**Background**
We supply lending kiosks and book tags to public libraries. Our customers want a self-driving indoor robot with a screen head that greets readers, lends and takes back books, and carries them through the building. We sell it under our own name and service it in the library. We expect to sell 150 a year.

**Goals**
- Carry 30 kg or 30 books, up to 210 mm tall and 20 mm thick on average, locked in. It opens for a reader on command, and for staff by key without power.
- Read the 13.56 MHz tag of a book laid on it, 850 to 1,100 mm above the floor, and print a receipt.
- Show a portrait touchscreen of at least 9 inches, its middle 1,250 to 1,600 mm high. The head turns 100° each way, 25° up and 5° down.
- Drive at 1 m/s, and work ten hours on a charge at an average draw of 55 W.

**Constraints**
- It turns on the spot within a 750 mm circle, whatever the head does. Height at most 1,750 mm, mass at most 75 kg empty.
- Floors are hard or short carpet, with 1:12 ramps and 5 mm thresholds, at 5 to 35 °C.
- From full speed on a level floor it stops within 700 mm. It must notice stairs, and stay put on a ramp without power. Safety follows ISO 13482.
- A reader who pushes or pulls the middle of the screen with 40 N must not tip it over.
- It uses our 48 V charging station: two level contacts, 145 and 180 mm above the floor, giving 54.6 V and 5 A.
- Parts and assembly cost at most €6,500 a robot. All tooling together costs at most €15,000.

## Design

### What a library floor asks
Loaded, the robot is 61 + 30 = 91 kg, or 893 N. A 1:12 ramp pulls it back with 74 N, and rolling drag at 2% adds 18 N. The other hard case is the empty robot with somebody hanging on a screen 1.4 m up. The turning circle ties the two together, because a wider base steadies the robot but needs more room to turn.

### A round base, and a mast that leans back
Two driven wheels on the base's centre line let it spin in place. The base is 560 mm across and the bumper 590 mm.

The head needs a mast, and books need the top free, so the mast stands at the front. A straight one would put the neck 240 mm ahead of the centre. A tilted head reaches 182 mm from its pan axis, so it would sweep 422 mm, an 844 mm circle. I bend the mast back 38° above 895 mm instead. The neck then stands 153 mm ahead, and the sweep is 335 mm.

The mast is two steel tubes, 25 x 25 x 2, tied to the body at 855 mm. A 40 N pull at the screen bends them with 21 N m there, about 10 MPa at the rivet nuts' holes.

### Keeping the driven wheels on the floor
With wheels and castors all rigid, front castors on a 5 mm threshold would lift the driven wheels about 3 mm, and the robot would stand still. So the body stands on four castors, and each driven wheel trails on a sprung rocker with 6° of swing, about 10 mm, each way.

The spring gives 2.2 N/mm x 30 mm = 66 N. Its lever is 150 mm against the wheel's 100 mm, so it puts 99 N on the tyre, and the weight of wheel and rocker brings that to about 130 N. A flat steel bar joins the rockers and resists sway.

The castors are 75 mm. Climbing 5 mm takes 0.58 of a castor's load, where a 50 mm castor would take 0.75. I estimate 190 N for the loaded robot.

### Torque, grip and stopping
The ramp asks (74 + 18) N x 0.0825 m / 2 = 3.8 N m of each hub motor, which is rated at 5 N m. Direct drive at 116 rpm gives 1 m/s and needs no belt or gearbox.

The rocker's pivot lies 45 mm high and 100 mm ahead of the wheel, so thrust presses the tyre down and braking lightens it. At a friction of 0.6 the pair grips with 2 x 0.6 x 130 / 0.73 = 214 N forward and 2 x 0.6 x 130 / 1.27 = 123 N in braking.

Slowing 91 kg at 1 m/s² takes 91 N. That needs 0.5 m, plus 0.1 m for delay. Spring-applied brakes of 5 N m hold 2 x 5 / 0.0825 = 121 N against the ramp's 74 N.

### Thirty books behind one door
Thirty books in one row need 600 mm. Two shelves between walls 330 mm apart take 15 each, with about 236 mm of height. The shelves are 1.5 mm steel and the bin's walls aluminium, screwed to four 20 mm square uprights.

A rolled 2 mm aluminium drum encloses them, with a door at the rear. Its one catch is at the top, so a 30 x 30 x 2 box runs down the free edge to hold the lower corner too. The lock's cam catches behind a solenoid bolt: power lifts the bolt for a reader, and a key turns the cam aside for staff.

### Reading tags through the top
Metal over the antenna would blind it, so the top plate is 5 mm acrylic at 985 mm. The reader lies 8.5 mm below it, on 10 mm of foam and 0.5 mm of ferrite over an aluminium shield. Staff unlock the plate to change the receipt roll.

### A neck that cables pass through
Pan and tilt share one type of gear motor, gear pair and main bearing, which saves money. The motor gives 1.2 N m at 30 rpm, and 17:35 gears make that about 2.3 N m at 87°/s. Even if the head's estimated 1.3 kg all sat at the screen, tilt would need 1.3 x 9.81 x 0.1 = 1.3 N m. On a level floor pan has no weight to lift, so it needs less.

Two 6804 bearings, 20 mm apart, carry the pan shaft. A 40 N pull acts 61 mm above their middle and loads the upper one with about 140 N. The steel shaft is hollow with a 14 mm liner, so a USB-C plug passes beside the tilt motor's lead. Hardened pins end both motions.

### Skins without moulds
A mould for a 560 mm shell would use up the tooling money. The base shells are 3 mm ABS sheet, cut flat and bent hot over a drum. Of the large skins only the spine's front curves two ways, so it gets the one vacuum-forming tool. Head covers, hooks and the depth camera's mount are sintered in nylon powder, which needs none. Frame plates are laser-cut and bent, posts are cut from bar, and bearing seats are turned or milled in aluminium.

### Supply, sensing and cables
A 48 V, 15 Ah battery sits at the rear, where it balances mast and head. Its 39 cells of 5 Ah, 21 x 70 mm each, fit a case of 240 x 100 x 110 mm. The lidar looks through a 16 mm slit all round, and cables cross that slit in line with a post. They rise in front of the bin and between the mast's tubes.

Two sensors look at the floor 660 mm ahead of the front castors. Unless both see it, the controller allows only 0.2 m/s. The stop button opens two cut-offs in series. The wheel driver's lead in the converter's socket would bypass them, so each of the power board's five supply leads has a plug that fits no other socket. Motors, castors, computers, sensors, locks and screen are bought.

### Putting it together
Castors, rockers and hub motors go on the chassis first, then the battery and power board, cover plate and lidar, and the upper deck with its uprights. Mast, electronics deck, bin, drum and door follow, then spine and collar. The pan unit drops into the neck as a bench-built piece, and tilt drive and head close the job. For service, the front shell comes off once four screws at its ends are out and its two leads are unplugged.

### Check against the brief
- **Load and books:** met, two shelves at 150 N each: 150 N x 324 mm / 8 bends even half a shelf's depth to only 111 MPa, against at least 140 MPa for its steel.
- **Locking:** met, by solenoid and by key.
- **Tag reading:** height met at 985 mm; range to be tested. Receipt printer fitted.
- **Screen:** met, 10.8 inches, its middle at 1,374 to 1,442 mm over the tilt.
- **Head travel:** met, 120° each way, 31° up and 10° down.
- **Speed:** met, 1 m/s.
- **Ten hours:** met, by an ageing battery too: at 80% of its capacity the 15 Ah pack still gives 15 x 48 x 0.8 / 55 = 10.5 h. A pack of 12 Ah, about 1 kg lighter, would give that only when new.
- **Turning circle:** met, 670 mm with the head at its worst; to be checked with the wider base and deeper bumper.
- **Height:** met, 1,542 mm upright and 1,573 mm tilted.
- **Mass:** met, 61 kg; to be confirmed on the scales.
- **Ramp:** met for climbing and holding on a hard floor. Short carpet's drag is to be measured: the rated torque leaves 121 − 74 = 47 N for it, 5% of the weight. Going down, only (123 − 74) / 91 = 0.54 m/s² is left for braking, so ramps are marked on the robot's map, and it slows to 0.15 m/s before the edge.
- **Thresholds:** to be tested, 190 N against 214 N of grip. Backwards the pair grips with only 123 N, so the robot must cross them forwards. Anything over 5 mm must be driven round.
- **Stopping:** met by calculation, 600 mm.
- **Stairs:** sensors fitted; to be tested.
- **40 N at the screen:** not met on ramps, to be tested on the level. A bad case is a forward pull on the empty robot with its castors turned inward. It first leans on its springs. I estimate that its centre of mass is then still 120 mm behind the front castors' contacts, so it falls at 598 N x 120 mm / 1,391 mm = 52 N. Facing down a 1:12 ramp, less than 40 N will do it, as a centre of mass over 330 mm high moves forward by more than 27 mm. The front castors, and with them the two sensors that look ahead, must move forward under a wider base; how far is to be worked out, for a slanting pull with the head turned too.
- **Charging station:** met, contacts at 145 and 180 mm; 13 cells in series charge to 13 x 4.2 = 54.6 V, and 5 A is a third of the pack's 15 Ah.
- **Temperature:** to be tested. In 45 °C air inside, I estimate the cut-off transistors at 127 °C against a limit of 150 °C.
- **ISO 13482:** to be assessed.
- **Cost and tooling:** not costed. Bent sheet, a single vacuum-forming tool and shared head drives serve them.

Two weak spots remain. The bumper gives less than 7 mm, while stopping from 0.2 m/s takes 40 mm, so it is the last resort behind lidar, camera and sonars. It must give at least 40 mm once pressed, which takes a deeper edge that, with the wider base, must still turn within 750 mm. Down a ramp, at 0.54 m/s² and with 0.1 s of delay, 0.2 m/s takes 57 mm and 0.15 m/s takes 36 mm, so the controller allows only 0.15 m/s there. A 40 N pull at the head's top edge puts 5 N m on the tilt axis and 2.4 N m on a gearhead rated at 1.2 N m. Sideways at the screen's middle, it puts 1.9 N m on the pan gearhead. Both drives need a stronger gearhead, or a clutch that slips between 1.3 and 2.4 N m, with an encoder on the axis behind it.

Not yet in the model that follows:
- **Castors, base and floor sensors, bumper, stronger gearheads or clutches:** no release without them.

design.py (build123d, millimetres) builds the pieces and their assembly, and ends with product, the parts list, where each made piece names the folder of its shop programs. Its other words: bodies: what moves as one, the first standing still; joins: how the copies of a body hold; joints: a tree, each at 0 in the pose drawn; stops: copies that meet at the end of a range; couples: gears, screws, belts and cables; rolls: how it runs on the floor; springs: their two ends; cables: drawn only; order: each copy with the way it comes from, and how far; show: about six seconds of the product at work; along: threaded on before the wire is fixed; carries: the load of its use; yearly: how many are made in a year; spec: the ratings, loads, sizes and flows of such a product; drives: what moves each axis; tools: tool points with their payload. Part 1 of 5:

FILE: design.py
"""Self-driving library robot: a round base on two hub motors, a book drum, a leaning spine and a screen head that pans and tilts."""

import math
from functools import cache

from build123d import *

# The front is -y. Angles round the body count from the front toward +x.

# ---- Skin
BODY_R, WALL = 280, 3
SHELL_Z = (46, 275)  # the lidar looks out between the shell and the ring
RING_Z = (291, 357)
SHELL_SPLIT = 105  # the front shell reaches so far to each side
SEAM = 0.5
EDGE_BREAK = 0.3  # on the cut edges of drum, door and chassis, which hands meet
BUMPER_Z, BUMPER_H, BUMPER_R, BUMPER_WALL, BUMPER_ARC = 82, 28, 295, 4, 90
SONAR_ANGLES, SONAR_Z, SONAR_D, PROBE_D = (-30, 0, 30), (155, 190), 19, 16
SONAR_HOLE, REAR_SONARS = 18, (160, 200)
VENT_ANGLE, VENT_Z, VENT_D, VENT_PITCH, VENT_GRID = -66, 130, 3, 6.5, (8, 7)
DRUM_R, DRUM_T, DRUM_TOP, DRUM_GAP = 245, 2, 977, 19.5  # open by DRUM_GAP degrees each way behind the spine
RIM_R, RIM_T, RIM_EDGE, PLATE_T, PLATE_R = 248, 8, 3, 5, 233
PLATE_FRONT, LEDGE, MAGNET = 197, 20, (10, 3)
RIM_GROOVE, RIM_NOTCH = 3, (105, 206)  # the groove, as wide as deep, takes the drum's upper edge
TOP_LOCK_Y, TOP_LOCK_L, TOP_CAM_T, TOP_CAM_REACH, TOP_CAM_CRANK = 165, 16.2, 2, 35, 4  # the top plate's lock, behind the spine
TOP_HOOK_ANGLE, TOP_HOOK_PAD, TOP_HOOK_T, TOP_HOOK_SINK = 35, (30, 22, 7), 5, 1  # two hooks hold its front under the top ring
TOP_HOOK_LAP, TOP_HOOK_PLAY = 6, 2
RECEIPT_AT, RECEIPT_SLOT = (-92, -34), (80, 5)
COLLAR_Z, COLLAR_SPLIT, COLLAR_CAP_T, EDGE_R = 408, 85, 10, 8
SPINE_TOP, SPINE_CORNER, SPINE_TAPER, SPINE_WALL = 1240, 42, 1.5, 2.8
FLARE_END, FLARE = 227, ((90, 38), (170, 15), (500, SPINE_TAPER))  # arcs from the collar up: radius, and slope from upright where each ends
KNEE_Z, LEAN = 895, 38  # the spine bends back here
DRAFT, DRAFT_Y = 2.5, -260  # of the spine's side walls, about this depth
FOOT_R, WAIST_R, WAIST_Z = 269, 249, (420, 520)  # where the side walls end: they near the drum higher up
TRIM_R, TRIM_START, TRIM_GAP = 271, 22, 0.5  # the black trim lies under the collar's edge
CAMERA_Z, CAMERA_SLOT = 830, (84, 17)
LIGHT_Z, LIGHT_SLOT = 986, (90, 102, 8)  # top, bottom, height
MIC_X, MIC_S, PORT_D = (-48, -16, 16, 48), 10, 2  # _S: measured up the leaning face
SPEAKER_X, SPEAKER_S, SPEAKER_D, SPEAKER_H, GRILLE_PITCH = 58, 181, 28, 9, 5
NECK_Y, NECK_D, NECK_WALL, NECK_TOP = -153, 88.9, 2.6, 1340
OVAL_S, OVAL, OVAL_T, OVAL_PLAY = 109, (55, 84), 3, 0.8
NECK_HOLE_Z, NECK_HOLE = 1152, (49, 63)
BACK_N, BACK_END, BACK_T = 221, 238, 2  # the spine's rear cover; _N: measured out from the knee's axis
PAN, TILT_Z = 15, 1398
PAN_RANGE, TILT_RANGE = 125, (-11, 32)  # to the stops
HEAD_W, HEAD_H, HEAD_CORNER, HEAD_DROP, BUMP = 178, 264, 8, 7, (74, 19)
HEAD_FRONT, HEAD_SPLIT, HEAD_BACK, COVER_T = -100, -91, -80, 2.5
SCREEN, SCREEN_LIT, BEZEL_LIP = (156, 242, 5), (146, 232), 1.7  # 10.8 inch, 16:10
SCREEN_ROOM, SCREEN_SEAT, GASKET_T, GASKET_GAP = 1.2, 2, 1.5, 1  # the foam is squeezed by a third
BARREL_R, BARREL_X, EAR_X = 44, 57, 68
STUB_D, HOOD_Z, HOOD_SPARE = 64, 24, 4  # the hood clears the barrel's stub for so many degrees past the lower stop

# ---- Base
CHASSIS_Z, CHASSIS_T, CHASSIS_R = 120, 4, 268
TAB_W, BUMPER_TAB_W, TAB_H = 18, 40, 54
BUMPER_TABS, BUMPER_BOLTS, REAR_TABS = (-51, -17, 17, 51), (-68, -34, 0, 34, 68), (112, 155, 205, 248)
COVER_Z, COVER_PLATE_T, COVER_R, COVER_TAB_H, COVER_SCREW_Z = 252, 3, 270, 22, 266
SHELL_END_TABS, BACKING_TABS = (-99, 99), (-50, 0, 50)
WHEEL_D, WHEEL_W, TRACK, HUB_D = 165, 45, 410, 128  # 6.5 inch hub motor
HUB_FACE_X, HUB_PCD, HUB_PILOT, HUB_FLANGE = 174, 36, 20, (50, 8)
CARRIER_T, CARRIER_STEP, CARRIER_TAIL, CARRIER_CORNER, NOSE_REACH, NOSE_R = 28, 27, 16, 6.5, 40, 8
PIVOT_Y, PIVOT_Z, PIVOT_D, PIVOT_BOSS = -100, 45, 16, 17  # the body stands on its four castors, and each drive wheel trails on a sprung rocker
PIVOT_BLOCK, PIVOT_BOLTS, PIVOT_END, AXLE_D = (25, 50), 30, 178, 20
BUSH_D, BUSH_L, BUSH_FLANGE = 18, 12, (24, 1)
CIRCLIP_GROOVE, CIRCLIP_T, CIRCLIP_PLAY = (15.2, 1.1), 1, 0.2  # DIN 471 16 x 1
ROCK, ROCKER_PAD = 6, (26, 5)  # degrees each way: enough for a step of 10, or the foot of a ramp of 5 degrees
SPRING_Y, SPRING_D, SPRING_WIRE, SPRING_COILS, SPRING_FREE, SPRING_L = 50, 28, 2.5, 11, 96, 66  # 2.2 N/mm: each tyre bears on the floor with 130 N
SPRING_SEAT_T, SPRING_SEAT_H, SPRING_PLAY = 2, 8, 0.6
ROLL_BAR, ROLL_BAR_Y, ROLL_BAR_BOLTS = (30, 4), -55, 15  # it twists when one wheel rises alone, at 19 N/mm, and so keeps the body from swaying
CASTOR_AT, CASTOR_SEAT, CASTOR_STUD = (80, 190), (80, 68), (8, 40)
CASTOR_D, CASTOR_W, CASTOR_H, CASTOR_TRAIL, CASTOR_HUB, CASTOR_RACE = 75, 25, 100, 30, 32, (50, 9)
CASTOR_PLATE, CASTOR_HOLES = (77, 67, 2.5), (61.5, 51.5)
POST_AT, POST_AF, POST_STUD = (200, 116), 17, 17
BATTERY, BATTERY_Y, THIN, STRAP_W, STRAP_X = (240, 100, 110), 150, 1.5, 40, 135
PAD_T, PAD_GAP = 6, 4  # the foam is squeezed by a third
DRIVER, DRIVER_AT = (150, 97, 31), (0, -105)
CONVERTER, CONVERTER_AT = (74, 74, 32), (130, -26)
NAVIGATOR, NAVIGATOR_AT = (150, 110, 45), (0, -70)  # it hangs under the cover plate, so that the lidar sees astern
UNIT_EAR, UNIT_EAR_T = 12, 3
LIDAR, LIDAR_Y, LIDAR_HOLES, LIDAR_DUCT = (77, 18, 39), -225, 62, (-24, -160)
CLIFF, CLIFF_R, CLIFF_ANGLES, CLIFF_HOLES, CLIFF_WINDOW = (24, 20, 12), 248, (-54, 0, 54, 180), 32, 12  # they look down through the chassis, the outer two on the tyres' tracks
LOOKOUT_AT, LOOKOUT_DIP, LOOKOUT_TOE = (176, -180), 25, 5  # two more look out of the lidar's slit at the floor, 660 ahead of the front castors and just outside the tyres
LOOKOUT_T, LOOKOUT_LEG, LOOKOUT_FOOT, LOOKOUT_HOLES = 2, 26, (24, 14), (7, 8)  # their brackets
POWER_BOARD, POWER_BOARD_AT = (150, 110), (0, 35)
BOARD_T, BOARD_CORNER, BOARD_HOLE, BOARD_EDGE, BOARD_LIFT = 1.6, 3, 3.2, 5, 10
DOCK, DOCK_Z, DOCK_Y = (110, 116), 185, 276
CONTACT, CONTACT_Z, CONTACT_X, CONTACT_PAD = (90, 14, 4), (145, 180), 26, 3
TERMINAL_X, TERMINAL_SLEEVE, SPRING_WASHER = 37, (4.3, 8, 10), (4.1, 7.6, 0.9)  # a screw of its own clamps bar, sleeve and lug, metal on metal and clear of the panel
LUG_RING, LUG_BARREL, LUG_REACH, LUG_ANGLE = (4.3, 8.5, 0.8), 4, (7, 18), 70  # crimp ring terminal M4
SERVICE_X, SERVICE_Z, SOCKET_D, SWITCH_D, RECEIVER_D = 32, 218, 16, 19, 12
DUCT_AT, DUCT_Y, DUCT_D = (115, -162), -168, 28  # the cables cross the lidar's slit in line with a post, and then rise in the middle
MOTOR_DUCT, BUMPER_DUCT_R = (105, 42), 246
CLIP_D, CLIP_RISE, CLIP_FOOT, CLIP_X, CLIP_Z = 20, 20, 25, 145, (520, 700)
BAND_T, BAND_ARC, TAPE, BUMPER_LEAD = 4, 74, (4, 14), 10  # the bumper's carrier, its tape switch, and the angle at which the lead goes in

# ---- Body
DECK_Z, DECK_T, DECK_TAB_H = 331, 3, 54
DECK_FRONT_TABS, WING_TABS, DECK_REAR_TABS, RING_SCREW_Z, COLLAR_SCREW_Z = (-36, 0, 36), (-82, 82), (97, 168, 192, 263), 346, 374
BRACKET_ANGLES, BRACKET, BRACKET_FOOT, DRUM_SCREW_Z = (-135, -45, 45, 135), (20, 2, 46), 30, 368
UPRIGHT, UPRIGHT_Y = 20, 110
BIN_X, BIN_Y, BIN_Z, HAND_HOLE, HAND_HOLE_Z = 165, (-148, 130), (395, 893), (150, 84), 835
SHELF_Z, SHELF_R, SHELF_FLANGE, SHELF_FLANGE_Y, SHELF_SCREW, SHELF_NOTCH_X = (422, 660), 240, 24, (-135, 156), 15, 106
TRAY_Z, TRAY_T, TRAY_FLANGE, TRAY_SCREW, TONGUE_W, TONGUE_Z = 897, 3, 30, 20, 160, 825
TOP_RING_T, TOP_RING_R, NOTCH = 3, 190, (78, 208)
MAST, MAST_WALL, MAST_CORNER, MAST_X, MAST_N, MAST_END = 25, 2, 3, 62, 228, 160
MAST_FOOT, MAST_FOOT_Y, MAST_BOLTS = (156, 68, 5), -224, (60, 36)
SADDLE, SADDLE_HOLE = (132, 162, 4), (100, 56)
MAST_BAR, HOOK_Z, TIE_Z = (25, 3), (450, 872), 855
HOOK_W, HOOK_Y, HOOK_JAW, HOOK_FLOAT = 36, (-5, 22), 5, 3
BACK_SCREW_S, BAR_SCREW, BAR_N = 120, (22, 192), 258
DOOR_ARC, DOOR_Z, DOOR_GAP, DOOR_SWING = 41, (420, 894), 1.5, 110
HINGE_Z, HINGE, HINGE_HOLES = (490, 824), (24, 40, 5), (15, 11)
CLINCH = {3: (4.2, 6.3, 1.5), 4: (5.4, 7.9, 2), 6: (8.7, 11, 4)}  # self-clinching nuts: hole, body, height
RIVET_HOLE, RIVET_HEAD, RIVET_L = 6, (9, 1), 10  # M4 blind rivet nut
LOCK_ANGLE, LOCK_Z, LOCK_D, LOCK_AF, LOCK_L, CAM_W, CAM_T, CAM_REACH = 152, 852, 19, 16, 30.2, 19, 3, 40  # a heavy cam: readers tug at the locked door
LATCH, LATCH_HOLES, BOLT, BOLT_OUT, BOLT_TRAVEL = (28, 26, 42), 37, 10, 16, 10
REED_ANGLE, REED_R, REED_Z, REED = 162, 232, 884, (6, 20)
KNOB_Z, DOOR_PAD, DOOR_PAD_ANGLE = 780, (10, 3), 158
STILE, STILE_WALL, STILE_ANGLE, STILE_Z = 30, 2, 144, (426, 880)  # a box along the door's free edge: its one catch holds the lower corner too
RAIL_W, RAIL_T, RAIL_END = 28, 4, 214  # a curved rail runs from the stile to each hinge
STOP_Z, STOP_D, STOP_TRAVEL, RELEASE_ANGLE = 936, 22, 5, 189
PRINTER, COMPUTER, COMPUTER_AT = (90, 100, 76), (120, 100, 30), (85, 45)
READER, READER_AT, SHIELD, SHIELD_HOLES, SHIELD_LIFT = (155, 180, 9.5), (80, 45), (155, 214), (135, 197), 50
FERRITE_T, READER_LIFT = 0.5, 10  # ferrite on the shield carries the antenna's field past the metal, and foam holds the reader off both
NECK_BOARD, NECK_BOARD_AT = (90, 110), (-85, 117)
DEPTH_CAMERA, DEPTH_HOLES, DEPTH_LENS, DEPTH_TILT = (90, 25, 25), 45, (-269.5, 835), 20  # it sees the floor from 750 ahead
LENS_D, LENSES = 11, ((-28, 0), (0, 0), (28, 0))  # two imagers, and the projector between them
PANE, PANE_DROP, PANE_T, PANE_GAP = (86, 20), 2.5, 1, 0.5
SLOT_WALL, SLOT_LIP = 1, 0.8  # the black rim of the camera's slot
WEDGE_W, WEDGE_Z, WEDGE_SCREWS, WEDGE_SEAT = 84, 845, 72, 4
ANTENNA, ANTENNA_AT = (50, 15, 1), (60, 185)

# ---- Head drives: both have the same motor, gears and bearings
MODULE, GEAR_TEETH, PINION_TEETH, BACKLASH, FACE = 1, 35, 17, 0.1, 7
GEAR_HUB, GEAR_NOSE = (32, 6.5), (23.5, 2)
PINION_AT, PINION_FACE, PINION_HUB, PINION_COLLAR = 4.2, 8, (14, 6), 10  # its teeth lie next to the motor's face, between the gearhead's bearings and one of its own
PINION_BEARING, PINION_JOURNAL, PINION_SEAT, PINION_RELIEF = (8, 16, 5), 7.98, 15.99, 13  # 688, in an M7 seat
MOTOR_D, MOTOR_L, MOTOR_BOSS, MOTOR_PCD, MOTOR_TAP, MOTOR_SHAFT, MOTOR_FLAT = 28, 70, 16, 22, 6, (6, 20), 2.5
MOTOR_PLUG = (9, 6, 6)
BEARING_BORE, BEARING_D, BEARING_W, SHOULDER_D = 20, 32, 7, 28.5  # 6804
SEAT_D, SLIP_D, WAIST_D, SHAFT_FLAT, SHAFT_BORE, SPACER_BORE, CABLE_HOLE = 20.01, 19.97, 22, 9.4, 16.1, 20.1, 18
LINER = (14, 16)  # a USB-C plug of 12.4 x 6.5 passes beside the tilt motor's lead
NECK_BORE, MOTOR_PLATE_D, MOTOR_PLATE_T = (85.4, 16), 81, 2
HOUSING_LID, HOUSING_SPIGOT, HOUSING_BOSS, SPACER_L, SHOULDER_T = 3, 14, 76, 13, 1.5
CAP, CAP_PCD, HANGER_PCD, HANGER_L, HOUSING_SCREWS = (56, 2), 47, 66, 17, (0, 120, 240)
TILT_HANGER, HANGER_EAR = (20, 22), 5
PAN_FLANGE, PAN_PILOT, PAN_BOLTS = (40, 8), (20, 3), (25, 15)
YOKE_X, YOKE_W, YOKE_Z, BARREL_SCREW_X = (-45, 45), 28, (-38, -28), 24
CHEEK_T, CHEEK_SEAT, CHEEK_FOOT_T, CHEEK_DOWELS, END_PLAY = 9, 8, 6, 19, 0.1
DOWEL_D, SHORT_DOWEL, LONG_DOWEL = 4.01, 16, 30  # ISO 8734, 4 m6
DOWEL_PRESS, DOWEL_SLIP = 3.98, 4.02
PAN_STOP_R, PAN_STOP_RISE, PAN_LUG_R = 24.5, 16, 28.5
TILT_STOP_R, TILT_LUG_X, TILT_LUG_R = 22, 41, 25
BARREL_JOIN, BARREL_PORT = (18, 35.5), (17, 11, 10)  # the cable's slot: length, width, and angle above level
ARM_T, ARM_H, ARM_REACH, ARM_SCREW, EAR_SCREW = 3, 40, 76, (-64, 12), (-34, 8)
SPIGOT_D, SPIGOT_L, SPIGOT_FLAT, ARM_PLAY, ARM_RELIEF = 14, 2.8, 5, 0.02, 2
SHAFT_WASHER = (24, 4)  # it squeezes an arm against the shaft's shoulder: 6 N m of friction a side
HEAD_SCREWS = [(x, z) for x in (-83.5, 83.5) for z in (-110, 0, 110)] + [(0, 126.5)]
HEAD_SCREW_HOLE, HEAD_SCREW_WELL = 3.8, 6.6  # shank and head float by 0.4 each way: two sintered shells differ by up to 0.8 over their diagonal
DISPLAY_BOARD, DISPLAY_BOARD_Z, HEAD_CAMERA, CAMERA_LEAD_X = (70, 46), 88, (66, 12, 8), 15
USB_PLUG, USB_LEAD, LEAD_CLIP_Y = (12.4, 22, 6.5), 5, 35  # USB-C

# ---- Sockets on the two boards, from each board's middle
POWER_PLUGS = {"battery": (-57, -45), "converter": (-37, -45), "driver": (-17, -45), "driver bus": (2, -48), "bus": (17, -48), "stop": (32, -48), "release": (46, -48), "bumper": (57, -48),
               "switch": (-57, 45), "socket": (-37, 45), "dock": (-15, 45), "gauge": (12, 48), "rear": (28, 48), "left brake": (44, 48), "right brake": (56, 48), "cliff": (62, -34), "sonar": (62, -22)}
NECK_PLUGS = {"supply": (-27, 46), "printer": (-8, 46), "light": (7, 46), "computer": (24, 46), "latch": (-10, 14), "door": (-22, 14), "pan": (-20, -48), "tilt": (15, -48), "stop": (-31, -21)}

# ---- Worked out
INNER_R, SPINE_INNER_R = BODY_R - WALL, BODY_R - SPINE_WALL
CHASSIS_TOP, COVER_TOP, DECK_TOP, TRAY_TOP = CHASSIS_Z + CHASSIS_T, COVER_Z + COVER_PLATE_T, DECK_Z + DECK_T, TRAY_Z + TRAY_T
AXLE_Z, CARRIER_X = WHEEL_D / 2, HUB_FACE_X - CARRIER_T / 2
PIVOT_X, CIRCLIP_X = HUB_FACE_X - CARRIER_T - BUSH_FLANGE[1] - PIVOT_BLOCK[0] / 2, HUB_FACE_X + BUSH_FLANGE[1] + CIRCLIP_PLAY
UPRIGHT_X, UPRIGHT_TOP = BIN_X + THIN + UPRIGHT / 2, DRUM_TOP - TOP_RING_T
FRAME_R, TAB_R = DRUM_R - DRUM_T - 0.2, math.sqrt(INNER_R**2 - (TAB_W / 2) ** 2)
SEAT_N = MAST_N - RIVET_HEAD[1]  # the heads of the mast's rivet nuts
MESH = MODULE * (GEAR_TEETH + PINION_TEETH) / 2
GEAR_L = FACE + GEAR_HUB[1] + GEAR_NOSE[1]
HOUSING_TOP = NECK_TOP + HOUSING_LID
BEARING_STACK = 2 * BEARING_W + SPACER_L
HOUSING_FOOT, MOTOR_REACH = BEARING_STACK + SHOULDER_T, HANGER_L + MOTOR_PLATE_T
PAN_MOTOR_Z = HOUSING_TOP - HOUSING_FOOT - MOTOR_REACH
ARM_X = BARREL_X + 1
FRONT_TRIM_Z, REAR_TRIM_Z = (COLLAR_Z - wall - WALL - 0.05 for wall in (SPINE_WALL, WALL))
SIDES = (-1, 1)
UP, DOWN = (Align.CENTER, Align.CENTER, Align.MIN), (Align.CENTER, Align.CENTER, Align.MAX)
CORNER = (Align.MIN, Align.MIN)
FLIP = Rot(180, 0, 0)
PITCH = {3: 0.5, 4: 0.7, 5: 0.8, 6: 1, 8: 1.25}
CLEAR = {3: 3.4, 4: 4.5, 5: 5.5, 6: 6.6, 8: 9}
WIDE = {4: 5, 5: 6}  # where bent, rolled and formed pieces meet


def sin(angle):
    return math.sin(math.radians(angle))


def cos(angle):
    return math.cos(math.radians(angle))


def polar(r, angle, z=0):
    return Vector(r * sin(angle), -r * cos(angle), z)


def facing(at, way, x=None):
    """A place whose z points that way."""
    return Plane(origin=at, x_dir=x, z_dir=way).location


def radial(r, angle, z):
    """A place on a round wall: z points out, y up."""
    return facing(polar(r, angle, z), polar(1, angle), polar(1, angle + 90))


def meridian(angle):
    """The upright plane at that angle: x points out, y up."""
    return Plane(origin=(0, 0, 0), x_dir=polar(1, angle), z_dir=polar(1, angle - 90))


def corners(x, y, at=(0, 0)):
    return [(at[0] + i * x, at[1] + j * y) for i in SIDES for j in SIDES]


def circle(d, angles):
    return [(d / 2 * cos(a), d / 2 * sin(a)) for a in angles]


def raised(points, z):
    return [Pos(x, y, z) for x, y in points]


SLAB = Pos(0, 0, KNEE_Z) * Rot(90 - LEAN, 0, 0)  # the spine's leaning part: y runs up its face, z out of it
NECK = Pos(0, NECK_Y, 0)
HEAD = NECK * Pos(0, 0, TILT_Z) * Rot(0, 0, PAN)  # where pan and tilt axes meet
PANEL = HEAD * Pos(0, 0, -HEAD_DROP) * Rot(90, 0, 0)  # the screen's middle, on the pan axis: z points to the viewer


def on_slab(x, s, r):
    """A place on the crowned, leaning face, square to it."""
    return SLAB * Pos(0, s, 0) * Rot(0, math.degrees(math.asin(x / BODY_R)), 0) * Pos(0, 0, r)


def ear_holes(unit, at=(0, 0)):
    return corners(unit[0] / 2 + UNIT_EAR / 2, unit[1] / 2 - 10, at)


def board_holes(board, at=(0, 0)):
    return corners(board[0] / 2 - BOARD_EDGE, board[1] / 2 - BOARD_EDGE, at)


def castor_holes(*castors):
    return [p for at in castors for p in corners(CASTOR_HOLES[0] / 2, CASTOR_HOLES[1] / 2, at)]


def pair(x, y):
    return [(side * x, y) for side in SIDES]


def spots(frame, *points):
    return [(frame * Pos(*p)).position for p in points]


def plan(frames, points):
    """Where those points of each frame lie, seen from above."""
    return [(p.X, p.Y) for frame in frames for p in spots(frame, *points)]


POSTS, UPRIGHTS, FRONT_CASTORS, REAR_CASTORS = corners(*POST_AT), corners(UPRIGHT_X, UPRIGHT_Y), pair(CASTOR_AT[0], -CASTOR_AT[1]), pair(*CASTOR_AT)
BLOCK_BOLTS = corners(PIVOT_X, PIVOT_BOLTS / 2, (0, PIVOT_Y))
SPRINGS, SPRING_Z = pair(CARRIER_X, SPRING_Y), CHASSIS_Z - SPRING_SEAT_T - SPRING_L
CHASSIS_DUCTS = pair(*MOTOR_DUCT) + [tuple(polar(BUMPER_DUCT_R, BUMPER_LEAD))[:2]]
CLIFFS, CLIFF_BOLTS = [Rot(0, 0, a) * Pos(0, -CLIFF_R, CHASSIS_TOP) for a in CLIFF_ANGLES], pair(CLIFF_HOLES / 2, 0)
LOOKOUT_BEND = Pos(0, LOOKOUT_LEG, -2 * LOOKOUT_T) * Rot(LOOKOUT_DIP - 90, 0, 0) * Pos(0, 0, 2 * LOOKOUT_T)  # from a bracket's leg to its foot
LOOKOUT_FEET, LOOKOUT_BOLTS = [Pos(*at, DECK_Z) * Rot(0, 0, 180 + side * LOOKOUT_TOE) for side, at in zip(SIDES, pair(*LOOKOUT_AT))], pair(*LOOKOUT_HOLES)
LOOKOUTS = [foot * LOOKOUT_BEND.inverse() for foot in LOOKOUT_FEET]
CONVERTER_PLACE = Pos(*CONVERTER_AT, CHASSIS_TOP) * Rot(0, 0, 90)
LATCH_PLACE, LATCH_BOLTS = Rot(0, 0, LOCK_ANGLE - 90) * Pos(DRUM_R - LOCK_L + 0.5 + BOLT / 2, 0, TRAY_TOP), [(0, side * LATCH_HOLES / 2) for side in SIDES]
REED_PLACE = Pos(polar(REED_R, REED_ANGLE, TRAY_TOP))
STRAP_BOLTS = corners(STRAP_X, STRAP_W / 4)
FOOT_BOLTS = [(x, MAST_BOLTS[1] / 2) for x in (-MAST_BOLTS[0], 0, MAST_BOLTS[0])] + [(0, -MAST_BOLTS[1] / 2)]
BRACKET_BOLTS = [tuple(polar(FRAME_R - BRACKET_FOOT + 10, a))[:2] for a in BRACKET_ANGLES]
RIM_SCREWS = circle(2 * PLATE_R - LEDGE, (45, 135, 225, 315))
SHIELD_POSTS = corners(SHIELD_HOLES[0] / 2, SHIELD_HOLES[1] / 2)
TRAY_BOLTS = ear_holes(PRINTER, RECEIPT_AT) + ear_holes(COMPUTER, COMPUTER_AT) + [(x + READER_AT[0], y + READER_AT[1]) for x, y in SHIELD_POSTS] + plan([LATCH_PLACE], LATCH_BOLTS)
HUB_BOLTS, MOTOR_BOLTS = circle(HUB_PCD, range(45, 360, 90)), circle(MOTOR_PCD, range(45, 360, 90))
CAP_BOLTS, HANGERS = circle(CAP_PCD, (0, 120, 240)), circle(HANGER_PCD, (0, 120, 240))
TILT_HANGERS = [(TILT_HANGER[0], side * TILT_HANGER[1]) for side in SIDES]
FRONT_SONARS, BACK_SONARS = [radial(BODY_R, a, z) for a in SONAR_ANGLES for z in SONAR_Z], [radial(BODY_R, a, SONAR_Z[0]) for a in REAR_SONARS]
SONARS = FRONT_SONARS + BACK_SONARS
GRILLE = [(0, 0)] + circle(2 * GRILLE_PITCH, range(0, 360, 60)) + circle(4 * GRILLE_PITCH, range(15, 360, 30))
HINGE_ANGLE = 180 + DOOR_ARC - math.degrees(DOOR_GAP / 2 / DRUM_R)
HINGE_R, HINGE_CANT = math.hypot(DRUM_R + HINGE[2], HINGE_HOLES[0]), math.degrees(math.atan2(HINGE_HOLES[0], DRUM_R + HINGE[2]))
DRUM_LEAVES, DOOR_LEAVES = ([radial(HINGE_R, HINGE_ANGLE, z) * Rot(0, side * HINGE_CANT, 0) for z in HINGE_Z] for side in (1, -1))
DRUM_HINGE_BOLTS, DOOR_HINGE_BOLTS = ([p * Pos(side * HINGE_HOLES[0], j * HINGE_HOLES[1], 0) for p in leaves for j in SIDES] for side, leaves in ((1, DRUM_LEAVES), (-1, DOOR_LEAVES)))
LOCK, KNOB, RELEASE = radial(DRUM_R, LOCK_ANGLE, LOCK_Z) * Rot(0, 0, 90), radial(DRUM_R, LOCK_ANGLE, KNOB_Z), radial(DRUM_R, RELEASE_ANGLE, STOP_Z)
WING_SCREWS = [radial(BODY_R, a, COLLAR_SCREW_Z) for a in WING_TABS]
DEPTH_PLACE = facing((0, *DEPTH_LENS), (0, -cos(DEPTH_TILT), -sin(DEPTH_TILT)), (1, 0, 0)) * Pos(0, 0, -DEPTH_CAMERA[2])
DEPTH_FACE = DEPTH_PLACE * Pos(0, 0, DEPTH_CAMERA[2])
WEDGE_FIXES = [facing((x, -SEAT_N, WEDGE_Z), (0, 1, 0)) for x, _ in pair(WEDGE_SCREWS / 2, 0)]


# ---- Features that many pieces share
def bore(d, depth):
    Cylinder(d / 2, depth, align=DOWN, mode=Mode.SUBTRACT)


def holes(d, places, reach=20):
    """Through holes at those places."""
    with Locations(*places):
        Cylinder(d / 2, reach, mode=Mode.SUBTRACT)


def blind_taps(d, depth, places):
    """Metric threads, drilled three pitches deeper."""
    core, deep = round(d - PITCH[d] + 0.01, 1), depth + 3 * PITCH[d]
    with Locations(*places):
        bore(d, depth)
        bore(core, deep)
        with Locations((0, 0, -deep)):
            Cone(0, core / 2, 0.3 * core, align=DOWN, mode=Mode.SUBTRACT)


def countersinks(d, places):
    """For ISO 10642 heads."""
    with Locations(*places):
        with Locations((0, 0, 0.5)):
            Cone(d / 2, 1.12 * d + 0.5, 0.62 * d + 0.5, rotation=(0, 0, 30), align=DOWN, mode=Mode.SUBTRACT)


@cache
def flange(width, t, height):
    """A right-angle bend of inner radius t and its leg: it starts at x = 0 on a sheet from z = 0 to t."""
    with BuildPart() as leg:
        with BuildSketch(Plane.XZ):
            with Locations((0, 2 * t)):
                Circle(2 * t)
                Circle(t, mode=Mode.SUBTRACT)
            Rectangle(2 * t, 2 * t, align=CORNER, mode=Mode.INTERSECT)
            with Locations((t, 2 * t)):
                Rectangle(t, height - 2 * t, align=CORNER)
        extrude(amount=width / 2, both=True)
    return leg.part


@cache
def tabbed_disc(r, t, angles, height, width=TAB_W):
    """A round deck with tabs bent up, whose edges lie against the shell."""
    root = math.sqrt(INNER_R**2 - (width / 2) ** 2) - 2 * t
    with BuildPart() as disc:
        with BuildSketch():
            Circle(r)
            with Locations(*[Rot(0, 0, a - 90) * Pos(root - 10, 0) for a in angles]):
                Rectangle(20, width)
        extrude(amount=t)
        with Locations(*[Rot(0, 0, a - 90) * Pos(root, 0) for a in angles]):
            add(flange(width, t, height))
    return disc.part


def curved_wall(r, t, z, start, end):
    with BuildPart() as wall:
        with BuildSketch(meridian(start)):
            with Locations((r - t, z[0])):
                Rectangle(t, z[1] - z[0], align=CORNER)
        revolve(axis=Axis.Z, revolution_arc=end - start)
    return wall.part


def turned(*profile):
    """A round solid from its half section, (diameter, z) by (diameter, z)."""
    with BuildPart() as body:
        with BuildSketch(Plane.XZ):
            with BuildLine():
                Polyline(*[(d / 2, z) for d, z in profile], close=True)
            make_face()
        revolve(axis=Axis.Z)
    return body.part


def ring(inner, outer, height):
    return turned((inner, 0), (outer, 0), (outer, height), (inner, height))


def across_wall(part, t):
    """The short straight edges that run through a wall."""
    return [e for e in part.edges().filter_by(GeomType.LINE) if abs(e.length - t) < 0.01]


def cut_edges(part, t):
    """Where a sheet's two sides meet its outline and its openings."""
    across = across_wall(part, t)
    return [e for face in part.faces() if any(e in across for e in face.edges()) for e in face.edges() if e not in across]


# ---- Base
def make_chassis_plate(broken=True):
    """Its tabs are bent down; the wide ones back the bumper."""
    with BuildPart() as plate:
        with Locations(Location((0, 0, CHASSIS_T), (0, 180, 0))):
            add(tabbed_disc(CHASSIS_R, CHASSIS_T, SHELL_END_TABS + REAR_TABS, TAB_H))
            add(tabbed_disc(CHASSIS_R - 10, CHASSIS_T, BUMPER_TABS, TAB_H, BUMPER_TAB_W))
        with BuildSketch():
            with GridLocations(TRACK, 0, 2, 1):
                RectangleRounded(WHEEL_W + 11, WHEEL_D + 11, 6)
        extrude(amount=CHASSIS_T, mode=Mode.SUBTRACT)
        if broken:
            chamfer(cut_edges(plate.part, CHASSIS_T), EDGE_BREAK)
        holes(CLEAR[8], POSTS + BLOCK_BOLTS + castor_holes(*FRONT_CASTORS))
        holes(CASTOR_STUD[0], castor_holes(*REAR_CASTORS))
        holes(5, SPRINGS)
        holes(DUCT_D, CHASSIS_DUCTS)
        holes(CLIFF_WINDOW, plan(CLIFFS, [(0, 0)]))
        holes(4, [(x, y + BATTERY_Y) for x, y in STRAP_BOLTS] + ear_holes(DRIVER, DRIVER_AT) + plan([CONVERTER_PLACE], ear_holes(CONVERTER)))
        holes(3, board_holes(POWER_BOARD, POWER_BOARD_AT) + plan(CLIFFS, CLIFF_BOLTS))
        holes(4, [radial(INNER_R, a, BUMPER_Z - CHASSIS_Z) for a in SHELL_END_TABS + REAR_TABS], 10)
    return plate.part


def make_cover_plate():
    with BuildPart() as plate:
        add(tabbed_disc(COVER_R, COVER_PLATE_T, BACKING_TABS + SHELL_END_TABS + REAR_TABS, COVER_TAB_H))
        holes(CLEAR[8], POSTS)
        holes(DUCT_D, [DUCT_AT])
        holes(CABLE_HOLE, [LIDAR_DUCT])
        holes(CLEAR[3], corners(LIDAR_HOLES / 2, LIDAR_HOLES / 2, (0, LIDAR_Y)))
        holes(CLINCH[4][0], ear_holes(NAVIGATOR, NAVIGATOR_AT))
        holes(CLINCH[4][0], [radial(INNER_R, a, COVER_SCREW_Z - COVER_Z) for a in SHELL_END_TABS + REAR_TABS], 10)
    return plate.part


BASE_POST_L, SLIT_POST_L, POST_TAP = COVER_Z - CHASSIS_TOP, DECK_Z - COVER_TOP, (8, 20)


def make_base_post():
    with BuildPart() as post:
        with BuildSketch():
            RegularPolygon(POST_AF / 2, 6, major_radius=False)
        extrude(amount=BASE_POST_L)
        blind_taps(*POST_TAP, [Pos(0, 0, BASE_POST_L), FLIP])
    return post.part


RELIEF_D, RELIEF_W = 6.2, 2.5
SLIT_STUD = [(6.4, -POST_STUD), (8, 0.8 - POST_STUD), (8, -RELIEF_W), (RELIEF_D, -RELIEF_W), (RELIEF_D, 0)]


def make_slit_post():
    with BuildPart() as post:
        with BuildSketch():
            RegularPolygon(POST_AF / 2, 6, major_radius=False)
        extrude(amount=SLIT_POST_L)
        add(turned((0, -POST_STUD), *SLIT_STUD, (0, 0)))
        blind_taps(*POST_TAP, [Pos(0, 0, SLIT_POST_L)])
    return post.part


BLOCK_TOP = CHASSIS_Z - PIVOT_Z
BLOCK_TAPS = (8, 18, [Pos(0, side * PIVOT_BOLTS / 2, BLOCK_TOP) for side in SIDES])
BLOCK_FACES, BLOCK_SET = [facing((side * PIVOT_BLOCK[0] / 2, 0, 0), (side, 0, 0)) for side in SIDES], Pos(0, 0, -PIVOT_D) * FLIP


def make_pivot_block():
    """It hangs under the chassis; the axle runs along x."""
    with BuildPart() as block:
        with Locations((0, 0, BLOCK_TOP)):
            Box(*PIVOT_BLOCK, BLOCK_TOP + PIVOT_D, align=DOWN)
        holes(PIVOT_D, BLOCK_FACES[:1], 3 * PIVOT_BLOCK[0])
        chamfer(block.edges().filter_by(GeomType.CIRCLE), 0.5)
        holes(6, [BLOCK_SET], 2 * PIVOT_D)
        blind_taps(*BLOCK_TAPS)
    return block.part


JOURNAL_D, JOURNAL_X = PIVOT_D - 0.04, PIVOT_X - PIVOT_BLOCK[0] / 2
AXLE_PROFILE = [(JOURNAL_D - 1, PIVOT_END), (JOURNAL_D, PIVOT_END - 0.5), (JOURNAL_D, JOURNAL_X), (AXLE_D, JOURNAL_X)]


def make_rocker_axle():
    """Its shoulders lie between the pivot blocks."""
    with BuildPart() as axle:
        add(turned((0, PIVOT_END), *AXLE_PROFILE, *[(d, -z) for d, z in AXLE_PROFILE[::-1]], (0, -PIVOT_END)))
        with Locations(Pos(0, 0, CIRCLIP_X), FLIP * Pos(0, 0, CIRCLIP_X)):
            add(ring(CIRCLIP_GROOVE[0], PIVOT_D + 1, CIRCLIP_GROOVE[1]), mode=Mode.SUBTRACT)
    return axle.part


CARRIER_PIVOT, CARRIER_SEAT = (PIVOT_Y, PIVOT_Z - AXLE_Z), SPRING_Z - SPRING_SEAT_T - AXLE_Z
ROLL_BAR_SEAT, ROLL_BAR_HOLES = CARRIER_PIVOT[1] + ROLL_BAR[1] / 2, corners(CARRIER_X, ROLL_BAR_BOLTS / 2)
CARRIER_TAPS = [(5, 10, [facing((SPRING_Y, CARRIER_SEAT, -CARRIER_T / 2), (0, 1, 0))]), (6, 14, [facing((ROLL_BAR_Y + side * ROLL_BAR_BOLTS / 2, ROLL_BAR_SEAT, -CARRIER_T / 2), (0, -1, 0)) for side in SIDES])]
PAD_RISE = CHASSIS_Z - ROCKER_PAD[1] - PIVOT_Z
CARRIER_BOSS = PAD_RISE + CARRIER_PIVOT[0] * sin(ROCK) + CARRIER_PIVOT[1] * cos(ROCK)
NOSE, HEEL = ((reach, (PAD_RISE - NOSE_R - abs(reach) * sin(ROCK)) / cos(ROCK)) for reach in (-NOSE_REACH, CARRIER_STEP - NOSE_R - 1 - PIVOT_Y))


def make_wheel_carrier():
    """The rocker: z is the wheel's axis, x points to the rear, y up. Its boss meets a pad as the wheel rises, and its nose another as it drops."""
    with BuildPart() as carrier:
        with BuildSketch():
            Circle(CARRIER_BOSS)
            with Locations(CARRIER_PIVOT):
                Circle(PIVOT_BOSS)
                with Locations(NOSE, HEEL):
                    Circle(NOSE_R)
            with Locations((SPRING_Y, CARRIER_SEAT)):
                RectangleRounded(SPRING_D + 2, 2 * CARRIER_TAIL, 3)
            make_hull()
            with Locations((CARRIER_STEP, CARRIER_SEAT)):  # the spring stands on the tail that this leaves
                RectangleRounded(SPRING_L, SPRING_L, CARRIER_CORNER, align=CORNER, mode=Mode.SUBTRACT)
            with Locations((ROLL_BAR_Y, ROLL_BAR_SEAT)):  # the anti-roll bar lies here, level with the pivot
                RectangleRounded(ROLL_BAR[0] + 2 * CARRIER_CORNER + 2, 2 * PIVOT_BOSS, CARRIER_CORNER, align=(Align.CENTER, Align.MAX), mode=Mode.SUBTRACT)
        extrude(amount=-CARRIER_T)
        holes(HUB_PILOT, [(0, 0)], 3 * CARRIER_T)
        holes(BUSH_D, [CARRIER_PIVOT], 3 * CARRIER_T)
        chamfer([e for e in carrier.edges().filter_by(GeomType.CIRCLE) if e.is_closed], 0.5)
        holes(CLEAR[6], HUB_BOLTS, 3 * CARRIER_T)
        for taps in CARRIER_TAPS:
            blind_taps(*taps)
    return carrier.part


def make_anti_roll_bar():
    with BuildPart() as bar:
        Box(2 * HUB_FACE_X, *ROLL_BAR)
        holes(CLEAR[6], ROLL_BAR_HOLES)
    return bar.part


def make_rocker_spring():
    return ring(SPRING_D - 2 * SPRING_WIRE, SPRING_D, SPRING_L)


SPRING_PILOT = SPRING_D - 2 * SPRING_WIRE - SPRING_PLAY
SPRING_SEAT = [(SPRING_PILOT - 2, SPRING_SEAT_H), (SPRING_PILOT, 2 * SPRING_SEAT_T), (SPRING_PILOT, SPRING_SEAT_T), (SPRING_D, SPRING_SEAT_T)]


def make_spring_seat():
    """Its tapered pilot holds an end of the spring in place."""
    return turned((CLEAR[5], 0), (CLEAR[5], SPRING_SEAT_H), *SPRING_SEAT, (SPRING_D, 0))


def make_rocker_pad():
    with BuildPart() as pad:
        with BuildSketch():
            RectangleRounded(ROCKER_PAD[0], ROCKER_PAD[0], 3)
        extrude(amount=ROCKER_PAD[1])
    return pad.part


SPACER_T = CHASSIS_Z - CASTOR_H


def make_castor_spacer():
    with BuildPart() as spacer:
        Box(*CASTOR_SEAT, SPACER_T, align=UP)
        holes(CLEAR[8], castor_holes((0, 0)), 3 * SPACER_T)
    return spacer.part


def make_cliff_bracket():
    """It hangs under the upper deck; the sensor lies on z = 0 and looks through it."""
    width, reach = LOOKOUT_FOOT
    with BuildPart() as bracket:
        with BuildSketch():
            RectangleRounded(CLIFF_HOLES + 10, CLIFF[1], 3)
            Rectangle(width, LOOKOUT_LEG, align=(Align.CENTER, Align.MIN))
        extrude(amount=-LOOKOUT_T)
        revolve(bracket.faces().sort_by(Axis.Y)[-1], Axis((0, LOOKOUT_LEG, -2 * LOOKOUT_T), (-1, 0, 0)), 90 - LOOKOUT_DIP)
        with Locations(LOOKOUT_BEND):
            Box(width, reach, LOOKOUT_T, align=(Align.CENTER, Align.MIN, Align.MAX))
        holes(CLIFF_WINDOW, [(0, 0)])
        holes(3, CLIFF_BOLTS)
        holes(CLEAR[3], [LOOKOUT_BEND * Pos(*at) for at in LOOKOUT_BOLTS], 3 * LOOKOUT_T)
    return bracket.part


def make_battery_tray():
    length, root = 2 * STRAP_X + 20, BATTERY[1] / 2 + THIN / 2
    with BuildPart() as tray:
        Box(length, 2 * root, THIN, align=UP)
        with Locations(*[Rot(0, 0, 90 * side) * Pos(root, 0) for side in SIDES]):
            add(flange(length, THIN, 20))
        holes(CLEAR[4], STRAP_BOLTS)
    return tray.part


def make_battery_strap():
    """A hat section, its crown's underside on z = 0."""
    root, drop = BATTERY[0] / 2 - THIN / 2, BATTERY[2] + PAD_GAP
    with BuildPart() as strap:
        Box(2 * root, STRAP_W, THIN, align=UP)
        for turn in (Rot(0, 0, 0), Rot(0, 0, 180)):
            with Locations(turn * Pos(root, 0, THIN) * FLIP):
                add(flange(STRAP_W, THIN, drop - THIN))
            with Locations(turn * facing((root + THIN, 0, 2 * THIN - drop), (1, 0, 0), (0, 0, -1))):
                add(flange(STRAP_W, THIN, STRAP_X + 10 - root - THIN))
        holes(CLEAR[4], raised(STRAP_BOLTS, -drop))
    return strap.part


def make_battery_pad():
    with BuildPart() as pad:
        Box(BATTERY[0] - 30, STRAP_W - 4, PAD_T, align=UP)
    return pad.part


def make_front_shell():
    """It carries the bumper. With the four screws at its ends out, it springs 10 a side and comes off to the front."""
    columns, rows = VENT_GRID
    vent = [radial(BODY_R, VENT_ANGLE + math.degrees((i - (columns - 1) / 2) * VENT_PITCH / BODY_R), VENT_Z + (j - (rows - 1) / 2) * VENT_PITCH) for i in range(columns) for j in range(rows)]
    with BuildPart() as shell:
        add(curved_wall(BODY_R, WALL, SHELL_Z, -SHELL_SPLIT, SHELL_SPLIT))
        holes(SONAR_HOLE, FRONT_SONARS)
        holes(VENT_D, vent)
        holes(WIDE[4], [radial(BODY_R, a, BUMPER_Z) for a in BUMPER_BOLTS + SHELL_END_TABS] + [radial(BODY_R, a, COVER_SCREW_Z) for a in SHELL_END_TABS])
        holes(6, [radial(BODY_R, BUMPER_LEAD, BUMPER_Z)])
    return shell.part


DOCK_FACE = facing((0, DOCK_Y, DOCK_Z), (0, 1, 0), (-1, 0, 0))


def make_rear_shell():
    start = SHELL_SPLIT + math.degrees(SEAM / BODY_R)
    half = math.degrees(math.asin((DOCK[0] / 2 + 1) / INNER_R))
    with BuildPart() as shell:
        add(curved_wall(BODY_R, WALL, SHELL_Z, start, 360 - start))
        add(curved_wall(BODY_R + 1, WALL + 2, (DOCK_Z - DOCK[1] / 2 - 0.5, DOCK_Z + DOCK[1] / 2 + 0.5), 180 - half, 180 + half), mode=Mode.SUBTRACT)
        fillet([e for e in across_wall(shell.part, WALL) if abs(e.center().X) < DOCK[0]], 5)
        holes(WIDE[4], [radial(BODY_R, a, z) for a in REAR_TABS for z in (BUMPER_Z, COVER_SCREW_Z)])
        holes(SONAR_HOLE, BACK_SONARS)
        holes(8, [radial(BODY_R, 180 + side * a, z) for side in SIDES for a in (40, 43, 46, 49) for z in (200, 214, 228)])  # air leaves here
    return shell.part


def make_dock_panel():
    axis = Location((0, 0, -DOCK_Y), (90, 0, 0))
    with BuildPart() as panel:
        with BuildSketch():
            RectangleRounded(DOCK[0] + 20, DOCK[1] + 12, 8)
        extrude(amount=-20)
        with Locations(axis):
            Cylinder(INNER_R - 0.1, 2 * DOCK[1], rotation=(0, 0, 180), mode=Mode.INTERSECT)
            Cylinder(INNER_R - WALL, 2 * DOCK[1], rotation=(0, 0, 180), mode=Mode.SUBTRACT)
        with BuildSketch():
            RectangleRounded(*DOCK, 6)
        extrude(amount=-8)
        with BuildSketch(Plane.XY.offset(-WALL)):
            RectangleRounded(DOCK[0] - 2 * WALL, DOCK[1] - 2 * WALL, 3)
        extrude(amount=-20, mode=Mode.SUBTRACT)
        with BuildSketch():
            with Locations(*[(0, z - DOCK_Z) for z in CONTACT_Z]):
                SlotOverall(CONTACT[0] + 4, CONTACT[1] + 4)
        extrude(amount=CONTACT_PAD)
        holes(CLEAR[3], [(side * CONTACT_X, z - DOCK_Z) for side in SIDES for z in CONTACT_Z])
        holes(TERMINAL_SLEEVE[1] + 1, [(TERMINAL_X, z - DOCK_Z) for z in CONTACT_Z])
        holes(SOCKET_D + 0.3, [(-SERVICE_X, SERVICE_Z - DOCK_Z)])
        holes(RECEIVER_D + 0.3, [(0, SERVICE_Z - DOCK_Z)])
        holes(SWITCH_D + 0.3, [(SERVICE_X, SERVICE_Z - DOCK_Z)])
    return panel.part


def make_dock_contact():
    screws = [(side * CONTACT_X, 0) for side in SIDES]
    with BuildPart() as contact:
        with BuildSketch():
            SlotOverall(*CONTACT[:2])
        extrude(amount=CONTACT[2])
        holes(CLEAR[3], screws)
        countersinks(3, raised(screws, CONTACT[2]))
        holes(CLEAR[4], [(TERMINAL_X, 0)])
        countersinks(4, [(TERMINAL_X, 0, CONTACT[2])])
    return contact.part


CARRIER_BAND = (BUMPER_Z - BUMPER_H / 2 + BUMPER_WALL + 0.1, BUMPER_Z + BUMPER_H / 2 - BUMPER_WALL - 0.1)


def make_bumper_carrier():
    screws = [radial(BODY_R + BAND_T, a, BUMPER_Z) for a in BUMPER_BOLTS]
    with BuildPart() as band:
        add(curved_wall(BODY_R + BAND_T, BAND_T, CARRIER_BAND, -BAND_ARC, BAND_ARC))
        holes(CLEAR[4], screws)
        holes(6, [radial(BODY_R, BUMPER_LEAD, BUMPER_Z)])
        countersinks(4, screws)
    return band.part

@cache
def bumper_body(hollow):
    """The bumper's outside, or the channel in it, which has a rib that presses the tape switch."""
    inset = BUMPER_WALL * hollow
    arc = BAND_ARC + 0.5 if hollow else BUMPER_ARC
    with BuildPart() as body:
        with BuildSketch(meridian(-arc)) as section:
            with Locations((BODY_R + 0.2 - hollow, BUMPER_Z)):
                Rectangle(BUMPER_R - BODY_R - 0.2 - inset + hollow, BUMPER_H - 2 * inset, align=(Align.MIN, Align.CENTER))
            fillet(section.vertices().group_by(Axis.X)[-1], 7 - inset)
            if hollow:
                with Locations((BUMPER_R - BUMPER_WALL, BUMPER_Z)):
                    RectangleRounded(4.8, 4, 1, mode=Mode.SUBTRACT)
        revolve(axis=Axis.Z, revolution_arc=2 * arc)
    return body.part


def make_bumper():
    """A safety edge, as sold cut to length with its ends closed."""
    with BuildPart() as bumper:
        add(bumper_body(False))
        add(bumper_body(True), mode=Mode.SUBTRACT)
    return bumper.part


def make_slit_ring():
    end = 180 - math.degrees(SEAM / 2 / BODY_R)
    with BuildPart() as band:
        add(curved_wall(BODY_R, WALL, (RING_Z[0], RING_Z[1] - SEAM), -end, end))
        holes(WIDE[4], [radial(BODY_R, a, RING_SCREW_Z) for a in DECK_REAR_TABS])
    return band.part


def circuit_board(size):
    with BuildPart() as board:
        with BuildSketch():
            RectangleRounded(*size, BOARD_CORNER)
        extrude(amount=BOARD_T)
        holes(BOARD_HOLE, board_holes(size))
    return board.part


def make_power_board():
    return circuit_board(POWER_BOARD)


def make_neck_board():
    return circuit_board(NECK_BOARD)


# ---- Frame of the body
DECK_SCREWS = [(a, z) for z in (RING_SCREW_Z, COLLAR_SCREW_Z) for a in DECK_REAR_TABS] + [(a, COLLAR_SCREW_Z) for a in WING_TABS]


def make_upper_deck():
    with BuildPart() as deck:
        add(tabbed_disc(COVER_R, DECK_T, DECK_FRONT_TABS + WING_TABS + DECK_REAR_TABS, DECK_TAB_H))
        holes(CLEAR[8], POSTS)
        holes(CLEAR[6], UPRIGHTS)
        holes(DUCT_D, [DUCT_AT])
        holes(CLINCH[6][0], [(x, y + MAST_FOOT_Y) for x, y in FOOT_BOLTS])
        holes(CLINCH[4][0], BRACKET_BOLTS)
        holes(3, plan(LOOKOUT_FEET, LOOKOUT_BOLTS))
        holes(CLINCH[4][0], [radial(INNER_R, a, z - DECK_Z) for a, z in DECK_SCREWS], 10)
    return deck.part


FRAME_SCREW_Z = [z - SHELF_SCREW for z in SHELF_Z] + [TRAY_Z + TRAY_SCREW]
UPRIGHT_L = UPRIGHT_TOP - DECK_TOP
UPRIGHT_TAPS, UPRIGHT_CROSS = [(6, 16, [FLIP]), (5, 14, [Pos(0, 0, UPRIGHT_L)])], [facing((UPRIGHT / 2, 0, z - DECK_TOP), (1, 0, 0)) for z in FRAME_SCREW_Z]


def make_upright():
    with BuildPart() as bar:
        Box(UPRIGHT, UPRIGHT, UPRIGHT_L, align=UP)
        for taps in UPRIGHT_TAPS:
            blind_taps(*taps)
        holes(5, UPRIGHT_CROSS, 3 * UPRIGHT)
    return bar.part


def make_drum_bracket():
    """Its leg's outer face stands at x = 0."""
    width, t, height = BRACKET
    with BuildPart() as bracket:
        with Locations((-2 * t, 0, 0)):
            Box(BRACKET_FOOT - 2 * t, width, t, align=(Align.MAX, Align.CENTER, Align.MIN))
            add(flange(width, t, height))
        holes(WIDE[4], [(10 - BRACKET_FOOT, 0)])
        holes(CLINCH[4][0], [facing((0, 0, DRUM_SCREW_Z - DECK_TOP), (1, 0, 0))])
    return bracket.part


def make_bin_wall():
    """Its front wall lies on z = 0, y is the height above the floor."""
    height, middle, root = BIN_Z[1] - BIN_Z[0], sum(BIN_Z) / 2, BIN_X - THIN
    with BuildPart() as wall:
        with Locations((0, middle)):
            Box(2 * root, height, THIN, align=UP)
            with Locations(Pos(root, 0), Rot(0, 0, 180) * Pos(root, 0)):
                add(flange(height, THIN, BIN_Y[1] - BIN_Y[0]))
        with BuildSketch():  # a hand reaches the depth camera through this
            with Locations((0, HAND_HOLE_Z)):
                RectangleRounded(*HAND_HOLE, 15)
        extrude(amount=THIN, mode=Mode.SUBTRACT)
        holes(WIDE[5], [facing((i * BIN_X, z, j * UPRIGHT_Y - BIN_Y[0]), (1, 0, 0)) for i in SIDES for j in SIDES for z in FRAME_SCREW_Z[:2]])
    return wall.part


def make_shelf():
    """Its top lies at z = 0; the door's pad rests on its round edge."""
    root, length, middle = BIN_X - 2 * THIN, SHELF_FLANGE_Y[1] - SHELF_FLANGE_Y[0], sum(SHELF_FLANGE_Y) / 2
    with BuildPart() as shelf:
        with BuildSketch():
            with Locations((0, BIN_Y[0] + THIN + 1)):
                Rectangle(2 * root - 2 * THIN, 2 * DRUM_R, align=(Align.CENTER, Align.MIN))
            Circle(SHELF_R, mode=Mode.INTERSECT)
            with Locations((SHELF_NOTCH_X, SHELF_FLANGE_Y[1])):  # the door's stile passes here
                RectangleRounded(DRUM_R, DRUM_R, 6, align=CORNER, mode=Mode.SUBTRACT)
            with Locations((0, middle)):
                Rectangle(2 * root, length)
        extrude(amount=-THIN)
        with Locations(*[Pos(0, middle) * Rot(0, 0, a) * Pos(root, 0) * FLIP for a in (0, 180)]):
            add(flange(length, THIN, SHELF_FLANGE))
        holes(WIDE[5], [facing((x, y, -SHELF_SCREW), (1, 0, 0)) for x, y in corners(BIN_X, UPRIGHT_Y)])
    return shelf.part


def make_electronics_deck():
    root, tongue, span = BIN_X + THIN - 2 * TRAY_T, SEAT_N - 2 * TRAY_T, 2 * UPRIGHT_Y + 30
    with BuildPart() as deck:
        with BuildSketch():
            with Locations((0, BIN_Y[0])):
                Rectangle(2 * root - 2 * TRAY_T, 2 * DRUM_R, align=(Align.CENTER, Align.MIN))
            Circle(FRAME_R - 3, mode=Mode.INTERSECT)
            Rectangle(2 * root, span)
            Rectangle(TONGUE_W, tongue, align=(Align.CENTER, Align.MAX))
        extrude(amount=TRAY_T)
        with Locations(*[Rot(0, 0, a) * Pos(root, 0) for a in (0, 180)]):
            add(flange(span, TRAY_T, TRAY_FLANGE))
        with Locations(Rot(0, 0, -90) * Pos(tongue, 0, TRAY_T) * FLIP):
            add(flange(TONGUE_W, TRAY_T, TRAY_TOP - TONGUE_Z))
        holes(DUCT_D, [(0, DUCT_Y)])
        holes(1.6 * BOLT, plan([LATCH_PLACE], [(0, 0)]))
        holes(REED[0] + 0.1, plan([REED_PLACE], [(0, 0)]))
        holes(CLINCH[4][0], TRAY_BOLTS)
        holes(CLINCH[3][0], board_holes(NECK_BOARD, NECK_BOARD_AT))
        holes(WIDE[5], [facing((x, y, TRAY_SCREW), (1, 0, 0)) for x, y in corners(BIN_X, UPRIGHT_Y)])
        holes(WIDE[4], [facing((side * MAST_X, -SEAT_N, TIE_Z - TRAY_Z), (0, 1, 0)) for side in SIDES])
        holes(CLEAR[4], [Pos(0, 0, -TRAY_Z) * p for p in WEDGE_FIXES])
        holes(CABLE_HOLE, [facing((0, -SEAT_N, WEDGE_Z - TRAY_Z), (0, 1, 0))])
    return deck.part


CAMERA_SCREWS = [DEPTH_PLACE * Pos(x, y, -WEDGE_SEAT) * FLIP for x, y in pair(DEPTH_HOLES / 2, 0)]
